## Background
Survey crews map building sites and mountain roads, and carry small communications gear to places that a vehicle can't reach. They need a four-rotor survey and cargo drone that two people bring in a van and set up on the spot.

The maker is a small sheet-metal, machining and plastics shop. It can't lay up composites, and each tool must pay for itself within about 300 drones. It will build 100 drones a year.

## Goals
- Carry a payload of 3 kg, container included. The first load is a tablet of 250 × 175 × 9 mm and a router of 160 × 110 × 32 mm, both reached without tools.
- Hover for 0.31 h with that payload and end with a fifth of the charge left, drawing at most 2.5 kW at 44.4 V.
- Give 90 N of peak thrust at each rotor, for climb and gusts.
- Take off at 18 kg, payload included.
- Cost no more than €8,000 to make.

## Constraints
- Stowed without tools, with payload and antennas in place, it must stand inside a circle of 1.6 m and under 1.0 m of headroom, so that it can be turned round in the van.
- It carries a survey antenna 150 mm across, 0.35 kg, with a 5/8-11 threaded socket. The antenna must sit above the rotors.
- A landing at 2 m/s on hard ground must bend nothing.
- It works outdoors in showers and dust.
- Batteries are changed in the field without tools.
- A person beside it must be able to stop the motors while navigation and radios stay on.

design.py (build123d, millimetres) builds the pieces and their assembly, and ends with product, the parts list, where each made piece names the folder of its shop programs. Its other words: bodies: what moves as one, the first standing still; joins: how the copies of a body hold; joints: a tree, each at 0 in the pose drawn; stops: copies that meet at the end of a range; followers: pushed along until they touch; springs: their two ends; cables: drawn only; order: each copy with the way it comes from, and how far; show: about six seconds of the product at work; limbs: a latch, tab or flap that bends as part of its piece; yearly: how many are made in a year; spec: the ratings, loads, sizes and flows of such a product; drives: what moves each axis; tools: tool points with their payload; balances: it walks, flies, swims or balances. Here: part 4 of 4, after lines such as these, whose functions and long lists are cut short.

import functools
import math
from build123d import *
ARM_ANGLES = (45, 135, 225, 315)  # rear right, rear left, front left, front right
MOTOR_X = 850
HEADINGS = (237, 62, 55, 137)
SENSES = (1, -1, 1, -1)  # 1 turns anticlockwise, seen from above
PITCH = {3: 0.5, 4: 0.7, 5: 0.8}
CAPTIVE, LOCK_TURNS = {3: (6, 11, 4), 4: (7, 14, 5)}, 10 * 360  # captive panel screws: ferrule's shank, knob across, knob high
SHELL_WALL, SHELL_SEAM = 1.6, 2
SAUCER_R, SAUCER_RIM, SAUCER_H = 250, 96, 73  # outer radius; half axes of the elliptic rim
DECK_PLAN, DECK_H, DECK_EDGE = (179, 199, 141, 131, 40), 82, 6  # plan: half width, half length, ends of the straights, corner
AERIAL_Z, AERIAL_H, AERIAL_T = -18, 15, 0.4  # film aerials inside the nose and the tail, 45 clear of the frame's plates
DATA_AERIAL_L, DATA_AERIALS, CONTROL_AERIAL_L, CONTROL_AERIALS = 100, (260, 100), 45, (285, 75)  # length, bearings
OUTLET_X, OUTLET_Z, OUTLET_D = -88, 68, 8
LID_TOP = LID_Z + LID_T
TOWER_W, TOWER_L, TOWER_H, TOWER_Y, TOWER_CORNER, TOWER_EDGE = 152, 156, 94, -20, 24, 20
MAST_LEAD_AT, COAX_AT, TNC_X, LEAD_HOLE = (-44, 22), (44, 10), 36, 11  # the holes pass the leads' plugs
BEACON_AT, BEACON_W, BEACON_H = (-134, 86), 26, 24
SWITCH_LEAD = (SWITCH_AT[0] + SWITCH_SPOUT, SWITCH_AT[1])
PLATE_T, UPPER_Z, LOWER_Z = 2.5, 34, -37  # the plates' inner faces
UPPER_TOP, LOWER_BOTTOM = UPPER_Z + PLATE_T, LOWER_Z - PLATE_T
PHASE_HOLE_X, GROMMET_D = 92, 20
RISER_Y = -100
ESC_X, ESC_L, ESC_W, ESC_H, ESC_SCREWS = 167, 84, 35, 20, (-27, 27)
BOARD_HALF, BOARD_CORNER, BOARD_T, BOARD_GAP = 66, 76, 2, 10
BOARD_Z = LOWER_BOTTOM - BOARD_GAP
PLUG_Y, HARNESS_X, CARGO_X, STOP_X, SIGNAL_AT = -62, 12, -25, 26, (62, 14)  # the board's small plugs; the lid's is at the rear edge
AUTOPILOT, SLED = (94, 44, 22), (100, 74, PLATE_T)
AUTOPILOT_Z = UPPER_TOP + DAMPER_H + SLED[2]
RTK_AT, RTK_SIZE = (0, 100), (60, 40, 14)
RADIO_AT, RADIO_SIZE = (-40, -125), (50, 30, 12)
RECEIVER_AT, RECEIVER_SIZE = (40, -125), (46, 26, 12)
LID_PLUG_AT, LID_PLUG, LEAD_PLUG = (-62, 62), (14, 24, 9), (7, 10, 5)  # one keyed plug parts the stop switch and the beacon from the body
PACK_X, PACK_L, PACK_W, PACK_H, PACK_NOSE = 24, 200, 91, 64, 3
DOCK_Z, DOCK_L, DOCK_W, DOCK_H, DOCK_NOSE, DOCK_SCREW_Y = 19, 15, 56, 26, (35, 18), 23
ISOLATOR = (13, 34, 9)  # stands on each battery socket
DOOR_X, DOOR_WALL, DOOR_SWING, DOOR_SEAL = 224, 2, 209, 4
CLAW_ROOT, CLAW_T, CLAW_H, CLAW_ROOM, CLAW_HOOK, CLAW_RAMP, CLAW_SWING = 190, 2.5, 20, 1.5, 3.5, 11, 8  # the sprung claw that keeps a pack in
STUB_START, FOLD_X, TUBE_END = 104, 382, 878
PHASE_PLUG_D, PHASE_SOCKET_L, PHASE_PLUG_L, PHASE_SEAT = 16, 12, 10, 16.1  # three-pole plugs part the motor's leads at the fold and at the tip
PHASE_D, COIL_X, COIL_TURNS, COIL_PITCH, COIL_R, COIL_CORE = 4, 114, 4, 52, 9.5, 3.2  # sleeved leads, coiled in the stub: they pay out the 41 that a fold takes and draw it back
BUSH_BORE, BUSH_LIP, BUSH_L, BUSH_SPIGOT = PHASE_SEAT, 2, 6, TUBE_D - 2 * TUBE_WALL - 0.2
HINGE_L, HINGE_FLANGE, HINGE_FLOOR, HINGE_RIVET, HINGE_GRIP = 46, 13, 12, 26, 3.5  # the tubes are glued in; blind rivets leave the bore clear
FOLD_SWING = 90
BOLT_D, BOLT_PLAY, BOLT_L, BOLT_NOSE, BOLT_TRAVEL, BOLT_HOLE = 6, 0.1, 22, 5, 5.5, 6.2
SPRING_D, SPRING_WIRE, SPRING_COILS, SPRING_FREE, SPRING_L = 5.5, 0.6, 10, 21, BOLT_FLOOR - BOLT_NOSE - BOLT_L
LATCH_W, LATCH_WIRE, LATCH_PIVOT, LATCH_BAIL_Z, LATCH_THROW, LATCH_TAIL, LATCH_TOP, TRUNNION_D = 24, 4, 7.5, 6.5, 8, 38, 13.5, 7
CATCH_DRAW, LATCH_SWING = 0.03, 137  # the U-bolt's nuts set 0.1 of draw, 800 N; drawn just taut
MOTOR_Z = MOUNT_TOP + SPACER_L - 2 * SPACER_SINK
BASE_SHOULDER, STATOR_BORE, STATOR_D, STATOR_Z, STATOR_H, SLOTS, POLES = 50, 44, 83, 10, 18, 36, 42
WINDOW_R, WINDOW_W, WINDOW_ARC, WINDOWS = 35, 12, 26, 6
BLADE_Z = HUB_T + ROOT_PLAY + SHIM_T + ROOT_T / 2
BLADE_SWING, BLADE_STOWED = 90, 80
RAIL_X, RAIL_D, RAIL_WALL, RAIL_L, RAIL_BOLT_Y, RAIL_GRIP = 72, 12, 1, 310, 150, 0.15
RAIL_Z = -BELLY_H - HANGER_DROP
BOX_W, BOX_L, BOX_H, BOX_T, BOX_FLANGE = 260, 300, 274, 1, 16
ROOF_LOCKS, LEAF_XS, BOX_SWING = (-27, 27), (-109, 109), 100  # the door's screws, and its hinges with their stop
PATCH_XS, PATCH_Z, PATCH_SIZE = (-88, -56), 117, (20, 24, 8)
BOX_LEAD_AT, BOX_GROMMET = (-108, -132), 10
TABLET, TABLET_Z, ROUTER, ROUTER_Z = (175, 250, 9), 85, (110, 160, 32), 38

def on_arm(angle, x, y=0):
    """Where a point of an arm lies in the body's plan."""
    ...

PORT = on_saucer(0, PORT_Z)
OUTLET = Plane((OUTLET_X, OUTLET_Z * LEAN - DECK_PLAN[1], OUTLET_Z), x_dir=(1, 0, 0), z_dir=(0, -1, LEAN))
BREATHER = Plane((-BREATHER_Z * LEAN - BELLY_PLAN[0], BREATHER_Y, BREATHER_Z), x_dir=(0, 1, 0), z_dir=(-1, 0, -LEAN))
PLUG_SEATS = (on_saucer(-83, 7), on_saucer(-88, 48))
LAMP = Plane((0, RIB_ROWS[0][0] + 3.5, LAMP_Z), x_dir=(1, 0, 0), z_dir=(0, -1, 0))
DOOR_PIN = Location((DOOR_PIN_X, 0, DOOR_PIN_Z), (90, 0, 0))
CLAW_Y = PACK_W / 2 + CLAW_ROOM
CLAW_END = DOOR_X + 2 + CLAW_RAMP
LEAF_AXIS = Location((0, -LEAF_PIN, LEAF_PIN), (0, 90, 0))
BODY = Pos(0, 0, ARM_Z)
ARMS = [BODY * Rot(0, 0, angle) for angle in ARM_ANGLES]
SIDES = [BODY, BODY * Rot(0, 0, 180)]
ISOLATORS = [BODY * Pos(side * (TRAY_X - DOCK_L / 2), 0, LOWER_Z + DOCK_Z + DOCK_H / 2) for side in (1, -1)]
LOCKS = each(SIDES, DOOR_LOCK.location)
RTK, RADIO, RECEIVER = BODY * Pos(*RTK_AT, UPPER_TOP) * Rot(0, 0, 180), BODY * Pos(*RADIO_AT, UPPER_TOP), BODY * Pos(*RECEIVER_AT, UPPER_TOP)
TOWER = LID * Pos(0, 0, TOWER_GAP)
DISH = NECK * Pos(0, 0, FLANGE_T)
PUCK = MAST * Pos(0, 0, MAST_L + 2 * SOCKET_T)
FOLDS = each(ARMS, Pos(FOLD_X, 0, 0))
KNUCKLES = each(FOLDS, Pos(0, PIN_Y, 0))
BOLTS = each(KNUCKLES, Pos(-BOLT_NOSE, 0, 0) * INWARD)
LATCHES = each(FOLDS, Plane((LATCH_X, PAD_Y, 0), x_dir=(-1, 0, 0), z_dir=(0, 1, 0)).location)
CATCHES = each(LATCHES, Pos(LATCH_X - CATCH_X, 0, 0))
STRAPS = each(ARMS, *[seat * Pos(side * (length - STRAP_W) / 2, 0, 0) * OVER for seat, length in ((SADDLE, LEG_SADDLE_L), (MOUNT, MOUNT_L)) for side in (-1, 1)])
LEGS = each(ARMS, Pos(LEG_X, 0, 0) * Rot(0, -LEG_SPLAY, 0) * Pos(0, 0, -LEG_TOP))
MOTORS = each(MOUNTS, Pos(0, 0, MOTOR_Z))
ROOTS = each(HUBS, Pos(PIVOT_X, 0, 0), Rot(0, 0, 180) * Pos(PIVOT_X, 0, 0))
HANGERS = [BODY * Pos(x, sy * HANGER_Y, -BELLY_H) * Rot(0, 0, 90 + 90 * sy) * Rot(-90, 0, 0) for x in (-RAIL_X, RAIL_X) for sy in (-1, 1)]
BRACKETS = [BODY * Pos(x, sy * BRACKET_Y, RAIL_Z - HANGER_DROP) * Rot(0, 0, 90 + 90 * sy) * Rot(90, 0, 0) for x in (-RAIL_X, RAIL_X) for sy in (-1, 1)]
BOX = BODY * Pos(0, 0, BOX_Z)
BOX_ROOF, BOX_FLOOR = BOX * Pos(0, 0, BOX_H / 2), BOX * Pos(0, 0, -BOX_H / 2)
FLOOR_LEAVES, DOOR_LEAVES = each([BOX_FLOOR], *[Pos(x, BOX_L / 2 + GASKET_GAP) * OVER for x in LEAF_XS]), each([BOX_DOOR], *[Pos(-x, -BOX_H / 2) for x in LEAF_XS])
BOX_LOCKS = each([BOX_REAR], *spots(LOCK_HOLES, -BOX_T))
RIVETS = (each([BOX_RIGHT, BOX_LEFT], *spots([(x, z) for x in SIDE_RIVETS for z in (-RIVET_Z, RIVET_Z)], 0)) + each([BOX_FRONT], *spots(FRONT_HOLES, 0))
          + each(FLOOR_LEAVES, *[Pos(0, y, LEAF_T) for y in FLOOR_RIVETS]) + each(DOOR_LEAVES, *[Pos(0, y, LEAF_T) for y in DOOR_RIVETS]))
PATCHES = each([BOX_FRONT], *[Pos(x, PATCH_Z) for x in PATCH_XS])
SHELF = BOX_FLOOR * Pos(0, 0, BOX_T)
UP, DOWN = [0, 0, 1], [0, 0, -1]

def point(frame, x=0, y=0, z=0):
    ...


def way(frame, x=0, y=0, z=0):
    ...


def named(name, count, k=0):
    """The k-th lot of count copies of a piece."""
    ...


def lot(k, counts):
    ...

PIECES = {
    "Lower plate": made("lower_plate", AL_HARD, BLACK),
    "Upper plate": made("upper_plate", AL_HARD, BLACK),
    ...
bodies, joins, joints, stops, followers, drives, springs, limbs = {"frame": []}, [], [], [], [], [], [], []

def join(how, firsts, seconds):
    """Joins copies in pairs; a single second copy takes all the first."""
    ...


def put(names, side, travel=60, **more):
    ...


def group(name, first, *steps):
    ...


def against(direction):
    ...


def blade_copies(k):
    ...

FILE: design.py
def arm_mechanism(k):
    n, latch = k + 1, LATCHES[k]
    arm, rotor, lever, bail, lock = (f"{name} {n}" for name in ("arm", "rotor", "lever", "bail", "lock"))
    tube_, straps, dowels, bushes = f"Arm tube-{n}", named("Strap", 4, k), named("Dowel", 3, k), named("Tube bush", 2, k)
    bodies[arm] = [*lot(k, {"Outer hinge": 1, "Arm tube": 1, "Latch base": 1, "Latch screw": 2, "Leg saddle": 1, "Strap": 4, "Strap screw": 8, "Leg": 1, "Foot": 1, "Leg bolt": 2,
                            "Leg nut": 2, "Motor mount": 1, "Motor spacer": 4, "Motor screw": 4, "Motor base": 1, "Stator": 1, "Winding": 1, "Bearing outer ring": 2, "Phase plug": 2}),
                   *dowels[1:], bushes[1], *named("Hinge rivet", 4, k)[2:]]
    bodies[rotor] = lot(k, {"Bell": 1, "Magnet rotor": 1, "Motor shaft": 1, "Shaft spacer": 1, "Shaft washer": 1, "Circlip": 1, "Bearing inner ring": 2, "Hub": 1, "Hub screw": 4,
                            "Blade sleeve": 2, "Friction ring": 2, "Blade washer": 2, "Blade shim": 2, "Hub cap": 1, "Blade bolt": 2})
    bodies[lever], bodies[bail], bodies[lock] = [f"Latch lever-{n}"], [f"Latch bail-{n}"], [f"Lock bolt-{n}", f"Lock knob-{n}"]
    join("press", dowels, [f"Lower clamp-{2 * k + 1}", f"Leg saddle-{n}", f"Motor mount-{n}"])
    join("press", [f"Horn collar-{n}"], [f"Stub-{n}"])
    join("clamp", [*straps, f"Strap-{len(STRAPS) + n}"], [tube_] * 4 + [f"Stub-{n}"])
    join("glue", named("Phase plug", 2, k), [f"Outer hinge-{n}", bushes[1]])
    join("glue", [*bushes, f"Inner hinge-{n}", f"Outer hinge-{n}"], [f"Stub-{n}", tube_] * 2)
    join("press", named("Pivot bush", 2, k), [f"Inner hinge-{n}"])
    join("glue", named("Bearing outer ring", 2, k), [f"Motor base-{n}"])
    join("press", [f"Bell-{n}"], [f"Motor shaft-{n}"])
    join("press", named("Bearing inner ring", 2, k), [f"Motor shaft-{n}"])  # a push fit between the spacer and the circlip
    join("glue", [f"Stator-{n}", f"Magnet rotor-{n}"], [f"Motor base-{n}", f"Bell-{n}"])
    join("snap", [f"Circlip-{n}", f"Pin clip-{n}"], [f"Motor shaft-{n}", f"Hinge pin-{n}"])
    joints.extend([
        {"name": f"fold {n}", "type": "hinge", "on": "frame", "moves": arm, "at": point(KNUCKLES[k]), "axis": DOWN, "range": [0, FOLD_SWING],
         "after": {f"latch {n}": LATCH_SWING, lock: BOLT_TRAVEL}, "holds_by": [f"Lock bolt-{n}", f"Outer hinge-{n}"]},
        {"name": lock, "type": "slide", "on": "frame", "moves": lock, "at": point(BOLTS[k]), "axis": way(BOLTS[k], z=1), "range": [0, BOLT_TRAVEL]},
        {"name": f"latch {n}", "type": "hinge", "on": arm, "moves": lever, "at": point(latch, z=LATCH_PIVOT), "axis": UP, "range": [0, LATCH_SWING],
         "holds_by": [f"Latch bail-{n}", f"Catch plate-{n}"]},  # past dead centre, the bail's pull holds it on its stop
        {"name": bail, "type": "hinge", "on": lever, "moves": bail, "at": point(latch, -LATCH_THROW, 0, LATCH_BAIL_Z), "axis": DOWN, "range": [0, LATCH_SWING]},
        {"name": rotor, "type": "hinge", "on": arm, "moves": rotor, "at": point(MOTORS[k]), "axis": [0, 0, SENSES[k]]},
    ])
    followers.append({"joint": bail, "between": [f"Latch bail-{n}", f"Catch plate-{n}", *named("Catch screw", 2, k), f"Inner hinge-{n}", f"Outer hinge-{n}"], "toward": -1})
    stops.extend({"joint": f"fold {n}", "at": at, "between": [f"Outer hinge-{n}", f"Inner hinge-{n}"]} for at in (0, FOLD_SWING))
    stops.extend({"joint": lock, "at": at, "between": [f"Lock knob-{n}", f"Inner hinge-{n}"]} for at in (0, BOLT_TRAVEL))
    stops.extend({"joint": f"latch {n}", "at": at, "between": [f"Latch lever-{n}", f"Latch base-{n}"]} for at in (0, LATCH_SWING))
    springs.append({"copy": f"Lock spring-{n}", "from": [lock, point(BOLTS[k], z=BOLT_L)], "to": ["frame", point(BOLTS[k], z=BOLT_L + SPRING_L)]})
    drives.append({"joint": rotor, "by": [f"Stator-{n}", f"Magnet rotor-{n}"], "rated": 2.2, "peak": 3.7, "speed": 3700 * 6})  # estimated: 25 and 42 A at 0.09 N m an amp; 37 V of back-EMF
    for i, copy in enumerate(blade_copies(k), 2 * k):
        blade = f"blade {i + 1}"
        bodies[blade] = [copy]
        joints.append({"name": blade, "type": "hinge", "on": rotor, "moves": blade, "at": point(ROOTS[i], z=BLADE_Z), "axis": UP, "range": [-BLADE_SWING, BLADE_SWING],
                       "holds_by": [f"Blade washer-{i + 1}", copy]})
        stops.extend({"joint": blade, "at": at, "between": [copy, f"Hub-{n}"]} for at in (-BLADE_SWING, BLADE_SWING))


def bay_mechanism(k):
    n, side = k + 1, SIDES[k]
    door, lock, claw, pack = (f"{name} {n}" for name in ("door", "door screw", "claw", "battery"))
    bodies.update({door: [f"Battery door-{n}", f"Door ferrule-{n}", *named("Door pad", 2, k)], lock: [f"Door screw-{n}"], pack: [f"Battery-{n}"]})
    join("press", [*named("Frame insert", 4, k), f"Lock insert-{n}"], [f"Door frame-{n}"])  # melted in
    join("press", [f"Door ferrule-{n}"], [f"Battery door-{n}"])
    join("glue", [f"Door pin-{n}", f"Door gasket-{n}"], [f"Door frame-{n}"])
    join("glue", named("Door pad", 2, k) + named("Side pad", 2, k), [f"Battery door-{n}"] * 2 + [f"Battery tray-{n}"] * 2)
    limbs.append({"name": claw, "of": f"Door frame-{n}", "box": [[CLAW_ROOT + 2, PACK_W / 2 - CLAW_HOOK - 1, -CLAW_H / 2 - 0.5], [CLAW_END + 1, CLAW_Y + CLAW_T + 0.5, CLAW_H / 2 + 0.5]],
                  "at": point(side, CLAW_ROOT, CLAW_Y + CLAW_T / 2), "axis": UP, "range": [0, CLAW_SWING]})
    joints.extend([
        {"name": door, "type": "hinge", "on": "frame", "moves": door, "at": point(side * DOOR_PIN), "axis": way(side, y=1), "range": [0, DOOR_SWING],
         "after": {lock: LOCK_TURNS}, "holds_by": [f"Door screw-{n}", f"Lock insert-{n}"]},
        {"name": lock, "type": "screw", "on": door, "moves": lock, "at": point(LOCKS[k]), "axis": way(side, 1), "pitch": PITCH[4], "range": [0, LOCK_TURNS]},
        {"name": pack, "type": "slide", "on": "frame", "moves": pack, "at": point(side, PACK_X), "axis": way(side, 1), "range": [0, PACK_L + 20], "comes_out": True,
         "after": {lock: LOCK_TURNS, door: DOOR_SWING, claw: CLAW_SWING}},
    ])
    stops.append({"joint": door, "at": DOOR_SWING, "between": [f"Battery door-{n}", "Lower shell-1"]})
    stops.append({"joint": pack, "at": 0, "between": [f"Battery-{n}", f"Battery socket-{n}"]})


def box_mechanism():
    locks = [f"box screw {n}" for n in (1, 2)]
    bodies["box door"] = ["Box door-1", *named("Door leaf", 2), *named("Box ferrule", 2), *named("Rivet", len(RIVETS))[-4:]]
    join("press", named("Box ferrule", 2), ["Box door-1"])
    joints.append({"name": "box door", "type": "hinge", "on": "frame", "moves": "box door", "at": point(FLOOR_LEAVES[0] * LEAF_AXIS), "axis": way(BOX, -1), "range": [0, BOX_SWING],
                   "after": {lock: LOCK_TURNS for lock in locks}, "holds_by": ["Box screw-1", "Box nut-1"]})
    stops.append({"joint": "box door", "at": BOX_SWING, "between": ["Door leaf-1", "Floor leaf-1"]})
    for lock, copy, seat in zip(locks, named("Box screw", 2), BOX_LOCKS):
        bodies[lock] = [copy]
        joints.append({"name": lock, "type": "screw", "on": "box door", "moves": lock, "at": point(seat), "axis": way(seat, z=1), "pitch": PITCH[3], "range": [0, LOCK_TURNS]})


STRIPS, FILMS = lot(0, {"Long seam strip": 2, "Short seam strip": 4}), lot(0, {"Vent mesh": 4, "Data aerial": 2, "Control aerial": 2})
box_mechanism()
for k in range(len(ARMS)):
    arm_mechanism(k)
for k in range(len(SIDES)):
    bay_mechanism(k)
join("snap", named("Plate grommet", 6), ["Lower plate-1"] * 5 + ["Upper plate-1"])
join("snap", ["Outlet grommet-1", "Box grommet-1", *named("Tower grommet", 2)], ["Upper shell-1", "Box roof-1", "Tower-1", "Tower-1"])
join("press", [*named("Rail bush", 8), "Tablet-1", "Router-1"], named("Hanger", 8) + named("Cradle", 2))
join("press", named("Rail bush", 8), (["Rail-1"] * 2 + ["Rail-2"] * 2) * 2)
join("press", named("Tower nut", 4) + named("Mast nut", 3), ["Lid-1"])  # all these nuts are clinched: the sheet flows into their undercut
join("press", named("Controller nut", 8) + named("Module nut", 6), ["Lower plate-1"] * 8 + ["Upper plate-1"] * 6)
join("press", named("Neck insert", 4), ["Tower-1"])  # melted in
join("press", named("Roof nut", 8) + named("Box nut", 2), ["Box roof-1"])
join("snap", named("Damper", 4) + ["Sled-1"] * 4, ["Upper plate-1"] * 4 + named("Damper", 4))
join("glue", [*named("Bay pad", 4), "Lid plug-1"], ["Upper plate-1"])
join("glue", named("Data isolator", 2), named("Battery socket", 2))
join("glue", STRIPS + FILMS, ["Lower shell-1"])
join("glue", named("Mast socket", 2), ["Mast-1"])
join("glue", ["Autopilot-1", "Status lamp-1", "Beacon-1", "Stop switch-1", "Breather-1"], ["Sled-1", "Tower-1", "Lid-1", "Lid-1", "Lower shell-1"])
join("glue", named("Lead plug", 2), ["Upper shell-1"])
join("glue", named("Sign panel", 3) + named("Patch antenna", 2), ["Box front-1", "Box side-1", "Box side-2", "Box front-1", "Box front-1"])
join("glue", [*named("Cradle", 4), "Box strip-1"], ["Box floor-1"])


def tray_steps(k):
    n, out = k + 1, way(SIDES[k], 1)
    return [
        group(f"tray {n}", f"Battery tray-{n}", put(f"Battery socket-{n}", against(out)), put(named("Socket screw", 2, k), out), put(f"Data isolator-{n}", UP),
              *[put(pad, way(SIDES[k], y=side), 20) for pad, side in zip(named("Side pad", 2, k), (1, -1))]),
        put(f"@tray {n}", UP),
    ]


def frame_steps(k):
    n, out, inserts = k + 1, way(SIDES[k], 1), named("Frame insert", 4, k)
    return [
        group(f"door frame {n}", f"Door frame-{n}", put(inserts[:2], DOWN), put(inserts[2:], UP), put(f"Lock insert-{n}", out)),
        put(f"@door frame {n}", out),
        put(named("Frame screw", 4, k)[:2], DOWN),
    ]


def door_steps(k):
    n, out = k + 1, way(SIDES[k], 1)
    return [
        put(f"Door gasket-{n}", out),
        put(f"Battery-{n}", out, PACK_L + 60),
        group(f"door {n}", f"Battery door-{n}", put(named("Door pad", 2, k), against(out)), put([f"Door ferrule-{n}", f"Door screw-{n}"], out)),
        put(f"@door {n}", out),
        put(f"Door pin-{n}", way(SIDES[k], y=1), 300),
    ]


def stub_steps(k):
    return [group(f"stub {k + 1}", f"Stub-{k + 1}", put(f"Tube bush-{2 * k + 1}", way(ARMS[k], -1))), put(f"@stub {k + 1}", UP, 120)]


def arm_steps(k):
    n, out, side = k + 1, way(ARMS[k], 1), way(ARMS[k], y=1)
    leg_out, leg_down = way(LEGS[k], 1), way(LEGS[k], z=-1)
    straps, screws, outer, inner = named("Strap", 4, k), named("Strap screw", 8, k), named("Bearing outer ring", 2, k), named("Bearing inner ring", 2, k)
    bushes, rivets, plugs = named("Pivot bush", 2, k), named("Hinge rivet", 4, k), named("Phase plug", 2, k)
    return [
        put(f"Horn collar-{n}", out, 120), put(f"Collar clamp-{n}", DOWN), put(f"Strap-{len(STRAPS) + n}", UP), put(named("Strap screw", 2, len(STRAPS) + k), UP),
        group(f"fork {n}", f"Inner hinge-{n}", put(bushes[0], UP), put(bushes[1], DOWN), put(f"Lock spring-{n}", out), put(f"Lock bolt-{n}", out), put(f"Lock knob-{n}", against(side)),
              put(f"Catch plate-{n}", side), put(named("Catch screw", 2, k), side)),
        put(f"@fork {n}", out, 100), put(rivets[0], UP), put(rivets[1], DOWN),
        # Each bearing is pushed on by its inner ring, with the shaft's head on the anvil; its outer ring slides into the base
        group(f"bell {n}", f"Bell-{n}", put(f"Motor shaft-{n}", UP), put(f"Shaft spacer-{n}", DOWN), put([outer[1], inner[1]], DOWN)),
        group(f"motor {n}", f"Motor base-{n}", put(lot(k, {"Stator": 1, "Winding": 1, "Magnet rotor": 1}), UP),
              put(f"@bell {n}", UP), put([outer[0], inner[0]], DOWN), put(f"Shaft washer-{n}", DOWN), put(f"Circlip-{n}", DOWN),
              put(named("Motor spacer", 4, k), DOWN), put(f"Motor mount-{n}", DOWN), put(named("Motor screw", 4, k), DOWN), put(f"Dowel-{3 * n}", DOWN)),
        group(f"leg {n}", f"Leg saddle-{n}", put(f"Dowel-{3 * n - 1}", UP), put(f"Leg-{n}", leg_down), put(f"Foot-{n}", leg_down),
              put(named("Leg bolt", 2, k), leg_out, 80), put(named("Leg nut", 2, k), against(leg_out))),
        group(f"arm {n}", f"Arm tube-{n}", put(f"Outer hinge-{n}", against(out)), put(rivets[2], UP), put(rivets[3], DOWN), put(plugs[0], against(out)),
              put(f"Tube bush-{2 * n}", out), put(plugs[1], out),
              put(f"@leg {n}", DOWN), put(straps[:2], UP), put(screws[:4], UP), put(f"@motor {n}", UP), put(straps[2:], DOWN), put(screws[4:], DOWN)),
        put(f"@arm {n}", out), put(f"Hinge pin-{n}", UP), put(f"Pin clip-{n}", against(side)),
        {"put": lot(k, {"Latch base": 1, "Latch lever": 1, "Latch bail": 1}), "turn": {"at": point(CATCHES[k], LATCH_WIRE / 2, 0, LATCH_BAIL_Z), "axis": UP, "angle": 15},
         "path": [way(ARMS[k], -5), way(ARMS[k], y=60)]},
        put(named("Latch screw", 2, k), side),
    ]


def propeller_steps(k):
    return [put(names, UP) for names in (f"Hub-{k + 1}", named("Hub screw", 4, k), named("Blade sleeve", 2, k), named("Friction ring", 2, k), named("Blade washer", 2, k),
                                         blade_copies(k), named("Blade shim", 2, k), f"Hub cap-{k + 1}", named("Blade bolt", 2, k))]


FRONT, REAR, RIGHT, LEFT = [0, -1, 0], [0, 1, 0], [1, 0, 0], [-1, 0, 0]
post_screws, rivets = named("Post screw", 20), named("Rivet", len(RIVETS))
order = [  # the stubs go in with their leads, which are plugged to the controllers before the belly is shut; arms and motors plug in from outside
    {"put": ["Lower plate-1"]},
    put(named("Plate grommet", 5), UP), put(named("Controller nut", 8), UP),
    put(named("Speed controller", 4), DOWN), put(named("Controller screw", 8), DOWN),
    put(named("Hanger post", 8), DOWN), put(post_screws[12:], UP),
    put(named("Lower clamp", 8), UP), put(named("Clamp foot screw", 16), DOWN), put(named("Dowel", 12)[::3], UP),
    *tray_steps(0), *tray_steps(1),
    put(named("Board spacer", 4), DOWN), put(named("Tray screw", 4) + named("Tray bolt", 4), UP, 100), put(named("Tray nut", 4), DOWN),
    *frame_steps(0), *frame_steps(1),
    put("Power board-1", DOWN), put(named("Terminal washer", 4), DOWN), put(named("Terminal spring washer", 4), DOWN), put(named("Board screw", 4) + named("Terminal screw", 4), DOWN),
    *[step for k in range(4) for step in stub_steps(k)],
    group("upper deck", "Upper plate-1", put(named("Module nut", 6) + named("Bay pad", 4), DOWN), put("Plate grommet-6", UP), put(named("Lid post", 12), UP), put(post_screws[:12], DOWN),
          put(named("Upper clamp", 8), DOWN), put(named("Clamp screw", 16), UP),
          put([*named("Damper", 4), "Lid plug-1", "Survey receiver-1", "Data radio-1", "Control receiver-1"], UP), put(named("Module screw", 6), UP),
          put("Sled-1", UP), put("Autopilot-1", UP)),
    put("@upper deck", UP), put(named("Clamp bolt", 16) + named("Frame screw", 4)[2:] + named("Frame screw", 4, 1)[2:], UP, 100),
    group("belly", "Lower shell-1", put("Breather-1", way(BREATHER.location, z=1)), put(FILMS, UP, 120), *[put(strip, UP) for strip in STRIPS]), put("@belly", DOWN, 120),
    *[group(f"hanger {n}", f"Hanger-{n}", put(f"Rail bush-{n}", way(hanger, z=1))) for n, hanger in enumerate(HANGERS + BRACKETS, 1)],
    *[put(f"@hanger {n}", DOWN) for n in range(1, 5)], put(named("Hanger screw", 8), DOWN),
    group("top", "Upper shell-1", put("Port backing-1", way(PORT.location, z=-1), 30), put("Port cover-1", way(PORT.location, z=1)), put(named("Port screw", 4), way(PORT.location, z=1)),
          put("Outlet grommet-1", FRONT), put(named("Lead plug", 2), FRONT)),
    put("@top", UP, 120),
    *[step for k in range(4) for step in arm_steps(k)],
    group("tower", "Tower-1", put("Status lamp-1", REAR, 20, path=[[0, 20, 0], [0, 0, -40]]), put(named("Neck insert", 4) + named("Tower grommet", 2), UP, 120),
          put("Antenna flange-1", UP), put(named("Flange screw", 4), UP)),
    group("mast head", "Mast socket-2", put("Compass-1", UP), put(named("Mast screw", 3, 1), DOWN)),
    group("lid", "Lid-1", put(named("Tower nut", 4) + named("Mast nut", 3), DOWN), put("Tower gasket-1", UP), put("@tower", UP), put(named("Tower screw", 4), UP, 200), put(["Survey antenna-1", "Radome-1"], UP),
          put("Mast socket-1", UP, 300), put(named("Mast screw", 3), UP, 300), put("Mast-1", UP, 300), put("@mast head", UP),
          put(named("Mast bolt", 2), RIGHT), put(named("Mast lock nut", 2), LEFT),
          put(["Beacon-1", "Stop switch-1"], UP, 300)),
    put("Lid gasket-1", UP), put("@lid", UP), put(named("Lid screw", 12), UP, 300),
    group("roof", "Box roof-1", put(named("Roof nut", 8), DOWN), put(named("Box nut", 2), FRONT, 20, path=[[0, -10, 0], [0, 0, -40]]), put("Box grommet-1", UP),
          *[put(f"@hanger {n}", UP) for n in range(5, 9)], put(named("Roof screw", 8), UP)),
    group("box door", "Box door-1", *[put([f"Box ferrule-{n}", f"Box screw-{n}"], REAR) for n in (1, 2)]),
    group("box", "Box floor-1", put(named("Cradle", 4), UP), put("Box side-1", RIGHT), put("Box side-2", LEFT),
          put("@roof", UP), put(rivets[:6], RIGHT), put(rivets[6:12], LEFT), put("Box front-1", FRONT), put(rivets[12:20], FRONT),
          put("Sign panel-1", FRONT), put("Sign panel-2", RIGHT), put("Sign panel-3", LEFT),
          *[put([f"Patch antenna-{n}", f"Patch-{n}"], FRONT) for n in (1, 2)],
          put("Box strip-1", REAR), put(["Tablet-1", "Router-1"], REAR, BOX_L), put("@box door", REAR),
          *[put([f"Floor leaf-{n}", f"Door leaf-{n}"], REAR) for n in (1, 2)], put(rivets[20:24], DOWN), put(rivets[24:], REAR)),
    put("@box", DOWN), put(named("Rail", 2), REAR, RAIL_L + 120),
    put(named("Rail bolt", 2), LEFT, 200), put(named("Rail nut", 2), RIGHT, 20), put(named("Rail bolt", 2, 1), RIGHT, 200), put(named("Rail nut", 2, 1), LEFT, 20),
    *door_steps(0), *door_steps(1),
    *[step for k in range(4) for step in propeller_steps(k)],
]


def via(frame, *corners, body="frame"):
    return [(body, (frame * Pos(*corner)).position) for corner in corners]


def rounded(d, corners, bend):
    """Points and directions through corners, each rounded to a radius of so many diameters."""
    ways = [(b - a).normalized() for (_, a), (_, b) in zip(corners, corners[1:])]
    rows = [(*corners[0], ways[0])]
    for (_, before), (body, corner), (_, after), entry, leave in zip(corners, corners[1:], corners[2:], ways, ways[1:]):
        reach = min(max(bend * d * math.tan(math.radians(entry.get_angle(leave)) / 2), d), (corner - rows[-1][1]).length - 0.5, (after - corner).length - 1)
        rows += [(body, corner - entry * reach, entry), (body, corner + leave * reach, leave)]
    return rows + [(*corners[-1], ways[-1])]


def cable(d, rows, colour="black"):
    return {"d": d, "finish": f"{colour} rubber", "through": [[body, [round(v, 2) for v in at], [round(v, 4) for v in to]] for body, at, to in rows]}


def lead(d, corners, colour="black", bend=4):
    return cable(d, rounded(d, corners, bend), colour)


ESC_END, PLUG_Z, SOCKET_Z = ESC_X - ESC_L / 2, BOARD_Z - BOARD_T - 2.5, AUTOPILOT_Z + AUTOPILOT[2] - 8
PLUG_MID, COAX_Z, DOCK_MID = UPPER_TOP + LID_PLUG[2] / 2, UPPER_TOP + 7.5, LOWER_Z + DOCK_Z


def phase_leads(k, i):
    """One phase in three lengths: from its controller through the stub's coil to the fold's plug, along the arm, and from the tip's plug up into the motor."""
    arm, low, e, start = f"arm {k + 1}", LOWER_BOTTOM - 9, (i - 1) * (PHASE_D + 0.1), 210 - 120 * i

    def coil(turn):
        radius = COIL_CORE + (COIL_R - COIL_CORE) * math.sin(math.pi * min(turn, COIL_TURNS - turn, 0.5)) ** 2
        return (ARMS[k] * Pos(COIL_X + COIL_PITCH * turn, *on_arm(start + 360 * turn, radius))).position

    rise = via(ARMS[k], (ESC_END, e, low), (PHASE_HOLE_X, e, low), (PHASE_HOLE_X, e, 0), (STUB_START + 8, e, 0))
    turns = [("frame", coil(step / 6), (coil(step / 6 + 0.01) - coil(step / 6 - 0.01)).normalized()) for step in range(1, 6 * COIL_TURNS)]
    pole, along = on_arm(start, COIL_CORE), Vector(*way(ARMS[k], 1))
    fold = [(body, (FOLDS[k] * Pos(x, *pole)).position, along) for body, x in (("frame", -HINGE_L), (arm, -PHASE_PLUG_L))]
    tip = TUBE_END + BUSH_LIP
    loop = via(ARMS[k], (tip + PHASE_PLUG_L, e, 0), (tip + 24, e, 0), (MOTOR_X + 76, e, -9), (MOTOR_X + 100, e, 8), (MOTOR_X + 80, e, MOTOR_Z - 8),
               (MOTOR_X + WINDOW_R, e, MOTOR_Z - 16), (MOTOR_X + WINDOW_R, e, MOTOR_Z + STATOR_Z - 4), body=arm)
    return [cable(PHASE_D, rounded(PHASE_D, rise, 3.1) + turns + fold), lead(3.5, via(ARMS[k], (FOLD_X + PHASE_SOCKET_L, e, 0), (tip - PHASE_SOCKET_L, e, 0), body=arm)), lead(3.5, loop, bend=3.4)]


def signal_lead(k):
    sx, sy = (math.copysign(1, v) for v in on_arm(ARM_ANGLES[k], 1))
    plug = via(BODY, (sx * BOARD_HALF, sy * SIGNAL_AT[1], PLUG_Z), (sx * (BOARD_HALF + 20), sy * SIGNAL_AT[1], PLUG_Z))
    return lead(2, plug + via(ARMS[k], (ESC_END - 14, -13 * sx * sy, PLUG_Z), (ESC_END, -13 * sx * sy, PLUG_Z)), "grey")


def riser(plug_x, x, y, top):
    """From a plug on the power board up through both plates."""
    return via(BODY, (plug_x, -BOARD_HALF, PLUG_Z), (plug_x, -BOARD_HALF - 10, PLUG_Z), (x, RISER_Y + y, PLUG_Z - 4), (x, RISER_Y + y, top))


def lid_lead(d, aside, high, at):
    """From the lid plug through a service loop under the deck up to a fitting on the lid."""
    x, y = LID_PLUG_AT[0] + aside, LID_PLUG_AT[1] - LID_PLUG[1] / 2
    return lead(d, via(BODY, (x, y, PLUG_MID), (x, y - 16, PLUG_MID), (x - 6, -70, high), (-100, -70, high), (-100, 116, high), (-126, 116, high), (*at, high + 6), (*at, LID_TOP)))


def service_loop(at):
    """Down from a grommet and round the inside of the tower, so that the lid lifts 300 for unplugging."""
    side = math.copysign(1, at[0])
    return via(TOWER, (*at, 66), (at[0], -74, 64), (12 * side, -74, 56), (12 * side, 38, 46), (60 * side, 38, 38), (60 * side, -60, 28), (28 * side, -60, 20))


def aerial_lead(frame, size, x, bearing, *corners):
    """From a radio's socket along the upper plate and down to an aerial."""
    radius = SAUCER_R - SAUCER_RIM + (SAUCER_RIM - SHELL_WALL) * math.sqrt(1 - (AERIAL_Z / (SAUCER_H - SHELL_WALL)) ** 2) - AERIAL_T
    socket = via(frame, (x, -size[1] / 2, COAX_Z - UPPER_TOP), (x, -size[1] / 2 - 14, COAX_Z - UPPER_TOP))
    return lead(1.8, socket + via(BODY, *[(*corner, COAX_Z) for corner in corners], (*on_arm(bearing, radius - 24), AERIAL_Z), (*on_arm(bearing, radius), AERIAL_Z)))


def autopilot_socket(x, y, top):
    return via(BODY, (x, y, top), (x, y, SOCKET_Z))


def module_lead(frame, size, x, y):
    return lead(2.5, via(frame, (0, size[1] / 2 - 2, size[2] / 2), (0, size[1] / 2 + 14, size[2] / 2), (0, size[1] / 2 + 34, 42)) + autopilot_socket(x, y, DECK_H - 4), "grey")


def into_box(x, y):
    """Down through the roof's grommet to the router."""
    at = BOX_LEAD_AT[0] + x, BOX_LEAD_AT[1] + y
    return via(BOX_ROOF, (*at, 14), (*at, -60)) + via(SHELF, (12 * x + 4 * y, at[1] + 10, ROUTER_Z), (12 * x + 4 * y, -ROUTER[1] / 2, ROUTER_Z))


def patch_tail(patch, ahead):
    return via(patch, (0, PATCH_SIZE[1] / 2, 3), (0, PATCH_SIZE[1] / 2 + 8, 3), (0, PATCH_SIZE[1] / 2 + 22, ahead))


def outlet(x):
    return via(BODY * OUTLET.location, (x, 0, -22), (x, 0, 14))


LOW_PLUG, HIGH_PLUG = (BODY * seat.location * Pos(0, 0, 2.5) for seat in PLUG_SEATS)

# Rails
#   44.4 V, 145 A peak: two 6S 22 Ah packs in series; their sockets' terminal posts are screwed to the power board.
#       Four XT60 outlets, 36 A each (42 A in the windings): 12 AWG pairs to the 80 A speed controllers; 14 AWG phase leads and two plugs to each motor.
#       Four MOSFETs in the outlets' return are on only while the stop loop is closed. The stop switch has two break contacts, each with its own 12 V feed, 10 mA:
#       pressing it, or parting the lid plug, cuts the drives. One wire that breaks or shorts to ground leaves the rotors running and the stop working, and the autopilot,
#       which reads both channels, then refuses to arm. Let out, the switch brings the drives back slowly. The other rails stay on.
#       A guarded switch on the hand controller opens the same loop through the control receiver's own output, which keeps its state when the signal is lost.
#   12 V, 2.5 A: step-down on the power board; a 0.5 A fuse to the beacon, and a 2 A fuse to the cargo lead for the router and the tablet.
#   5 V, 2 A: step-down on the power board, by the harness to the autopilot, which feeds the compass, the lamp, the three receivers and the two isolators.
#   Signals: the harness takes the four throttle signals down to the board's plugs, and the amps, both packs' volts and both stop channels up.
#       The packs report cells, temperature and protection on one CAN bus. The upper pack's minus stands at the lower one's plus, so each pack's port is isolated
#       from its cells, and an isolator on each socket parts it from the bus as well; its four pins are CAN high, CAN low, and the isolator's 5 V and ground.
#       Each radio has an aerial in the nose and one in the tail. The motors have no brakes or encoders.
#   The phase leads and the 12 AWG leads are single cores; every other lead is sheathed, with its return inside.
cables = [
    *[length for k in range(4) for i in range(3) for length in phase_leads(k, i)],
    *[lead(4, via(arm, (BOARD_CORNER + 6, y, PLUG_Z - 2), (ESC_END, y, PLUG_Z - 2)), colour) for arm in ARMS for y, colour in ((-3.6, "red"), (3.6, "black"))],
    *[signal_lead(k) for k in range(4)],
    *[lead(2, via(isolator, (0, -DOCK_W / 2, -DOCK_H / 2), (0, -DOCK_W / 2 - 10, -DOCK_H / 2), (0, -DOCK_W / 2 - 10, 4), (0, -ISOLATOR[1] / 2, 4)), "grey") for isolator in ISOLATORS],
    lead(2.5, via(ISOLATORS[0], (0, ISOLATOR[1] / 2, 4), (0, ISOLATOR[1] / 2 + 16, 4)) + via(ISOLATORS[1], (0, ISOLATOR[1] / 2 + 16, 4), (0, ISOLATOR[1] / 2, 4)), "grey"),
    lead(2.5, via(ISOLATORS[1], (0, 0, ISOLATOR[2]), (0, 0, ISOLATOR[2] + 10)) + via(BODY, (-16, 44, 24), (-16, 44, DECK_H - 6)) + autopilot_socket(-30, 9, DECK_H - 6), "grey"),
    lead(4, riser(HARNESS_X, 3.5, 1, DECK_H - 20) + via(BODY, (20, -60, DECK_H)) + autopilot_socket(30, -9, DECK_H + 8), "grey", 3.2),
    lead(2, riser(STOP_X, 3.5, -4.5, 54) + via(RECEIVER, (-4.5, 28, RECEIVER_SIZE[2] / 2), (-4.5, RECEIVER_SIZE[1] / 2 - 2, RECEIVER_SIZE[2] / 2)), "grey"),
    lead(3, via(BODY, (0, BOARD_HALF, PLUG_Z), (0, 110, PLUG_Z), (-30, 144, -20), (-56, 144, 56)) + via(BODY * Pos(*LID_PLUG_AT), (0, 38, 56), (0, 24, PLUG_MID), (0, LID_PLUG[1] / 2, PLUG_MID)), "red"),
    lid_lead(2.5, -3, 52, SWITCH_LEAD), lid_lead(2.2, 3, 58, BEACON_AT),
    lead(2.2, riser(CARGO_X, -1.5, -3.5, OUTLET_Z) + outlet(-1.15) + via(HIGH_PLUG, (0, 18, 0), (0, 5, 0))),
    lead(2.2, via(HIGH_PLUG, (0, -5, 0), (0, -16, 1)) + via(BODY, (-102, -240, 10), (-102, -228, -45), (-106, -190, RAIL_Z + 4)) + into_box(-1.3, 1.3), bend=8),
    lead(2.2, autopilot_socket(-38, -9, DECK_H - 6)[::-1] + outlet(1.15) + via(BODY, (-62, -238, 44), (-58, -252, 24)) + via(LOW_PLUG, (3, 16, 2), (0, 5, 0))),
    lead(2.2, via(LOW_PLUG, (0, -5, 0), (0, -18, 2)) + via(BODY, (-94, -228, -48), (-100, -190, RAIL_Z + 2)) + into_box(1.3, 1.3), bend=8),
    lead(2, patch_tail(PATCHES[0], 3) + into_box(-1.3, -1.3), bend=3.5),
    lead(2, patch_tail(PATCHES[1], 12) + via(BOX_ROOF, (-RAIL_X - 14, -RAIL_L / 2 - 7, 14)) + into_box(1.3, -1.3), bend=3.5),
    lead(3, via(SHELF, (30, ROUTER[1] / 2, ROUTER_Z), (30, BOX_L / 2 - 9, ROUTER_Z), (30, BOX_L / 2 - 9, TABLET_Z), (30, TABLET[1] / 2, TABLET_Z))),
    lead(3, via(DISH, (TNC_X, 0, 18), (TNC_X, 0, 12), (COAX_AT[0], COAX_AT[1] / 2, -4)) + via(TOWER, (*COAX_AT, TOWER_H + 20)) + service_loop(COAX_AT) + via(TOWER, (24, 30, 14))
         + via(BODY, (24, 46, DECK_H - 10)) + via(RTK, (-20, RTK_SIZE[1] / 2 + 22, RTK_SIZE[2] / 2), (-20, RTK_SIZE[1] / 2, RTK_SIZE[2] / 2))),
    lead(3, via(PUCK, (0, -18, 0), (0, -18, -24), (-12, -30, -110)) + via(TOWER, (*MAST_LEAD_AT, TOWER_H + 26)) + service_loop(MAST_LEAD_AT) + autopilot_socket(-38, 9, DECK_H + 16)),
    lead(1.5, via(TOWER * LAMP.location, (0, 0, -4), (0, 0, -30)) + via(TOWER, (0, -70, 76), (0, 44, 76), (0, 44, 8)) + autopilot_socket(38, -9, DECK_H + 4), "grey"),
    aerial_lead(RADIO, RADIO_SIZE, 6, DATA_AERIALS[0], (-36, -196)), aerial_lead(RADIO, RADIO_SIZE, -6, DATA_AERIALS[1], (-78, -154), (-78, 190)),
    aerial_lead(RECEIVER, RECEIVER_SIZE, -6, CONTROL_AERIALS[0], (38, -196)), aerial_lead(RECEIVER, RECEIVER_SIZE, 6, CONTROL_AERIALS[1], (78, -152), (78, 190)),
    module_lead(RTK, RTK_SIZE, 30, 9), module_lead(RADIO, RADIO_SIZE, -30, -9), module_lead(RECEIVER, RECEIVER_SIZE, 38, 9),
]


def all_four(joint, value):
    return {f"{joint} {n}": value for n in (1, 2, 3, 4)}


product = {
    "name": "Four-rotor survey and cargo drone",
    "yearly": 100,
    "pieces": PIECES,
    "bodies": bodies,
    "joins": joins,
    "joints": joints,
    "stops": stops,
    "followers": followers,
    "springs": springs,
    "limbs": limbs,
    "drives": drives,
    "tools": [{"on": "Box floor-1", "at": point(SHELF), "payload_kg": 3}],
    "balances": True,
    "cables": cables,
    "order": order,
    "show": [
        {"move": all_four("rotor", 360), "seconds": 0.8},
        {"move": all_four("rotor", 2520), "seconds": 2.4, "steady": True},
        {"move": {f"rotor {k + 1}": 2520 + SENSES[k] * (ARM_ANGLES[k] + 90 - HEADINGS[k]) % 360 for k in range(4)}, "seconds": 0.8},
        {"move": {**all_four("latch", LATCH_SWING), **all_four("lock", BOLT_TRAVEL), **{f"blade {i + 1}": BLADE_STOWED * (-1) ** i for i in range(8)}}, "seconds": 0.8},
        {"move": all_four("fold", FOLD_SWING), "seconds": 1.4},
        {"move": all_four("lock", 0), "seconds": 0.2},
    ],
    "spec": {
        "grams": 18000,
        "volts": 44.4,
        "watts": 2500,  # in hover: 51 N a rotor at 2650 rpm and 2 N m
        "run_hours": 0.31,  # with a fifth of the charge left
        "loads": [{"on": f"Hub-{n}", "newtons": 90, "way": UP} for n in (1, 2, 3, 4)],  # peak thrust, at 3500 rpm and 3.6 N m: 1.8 times the weight in all
    },
}
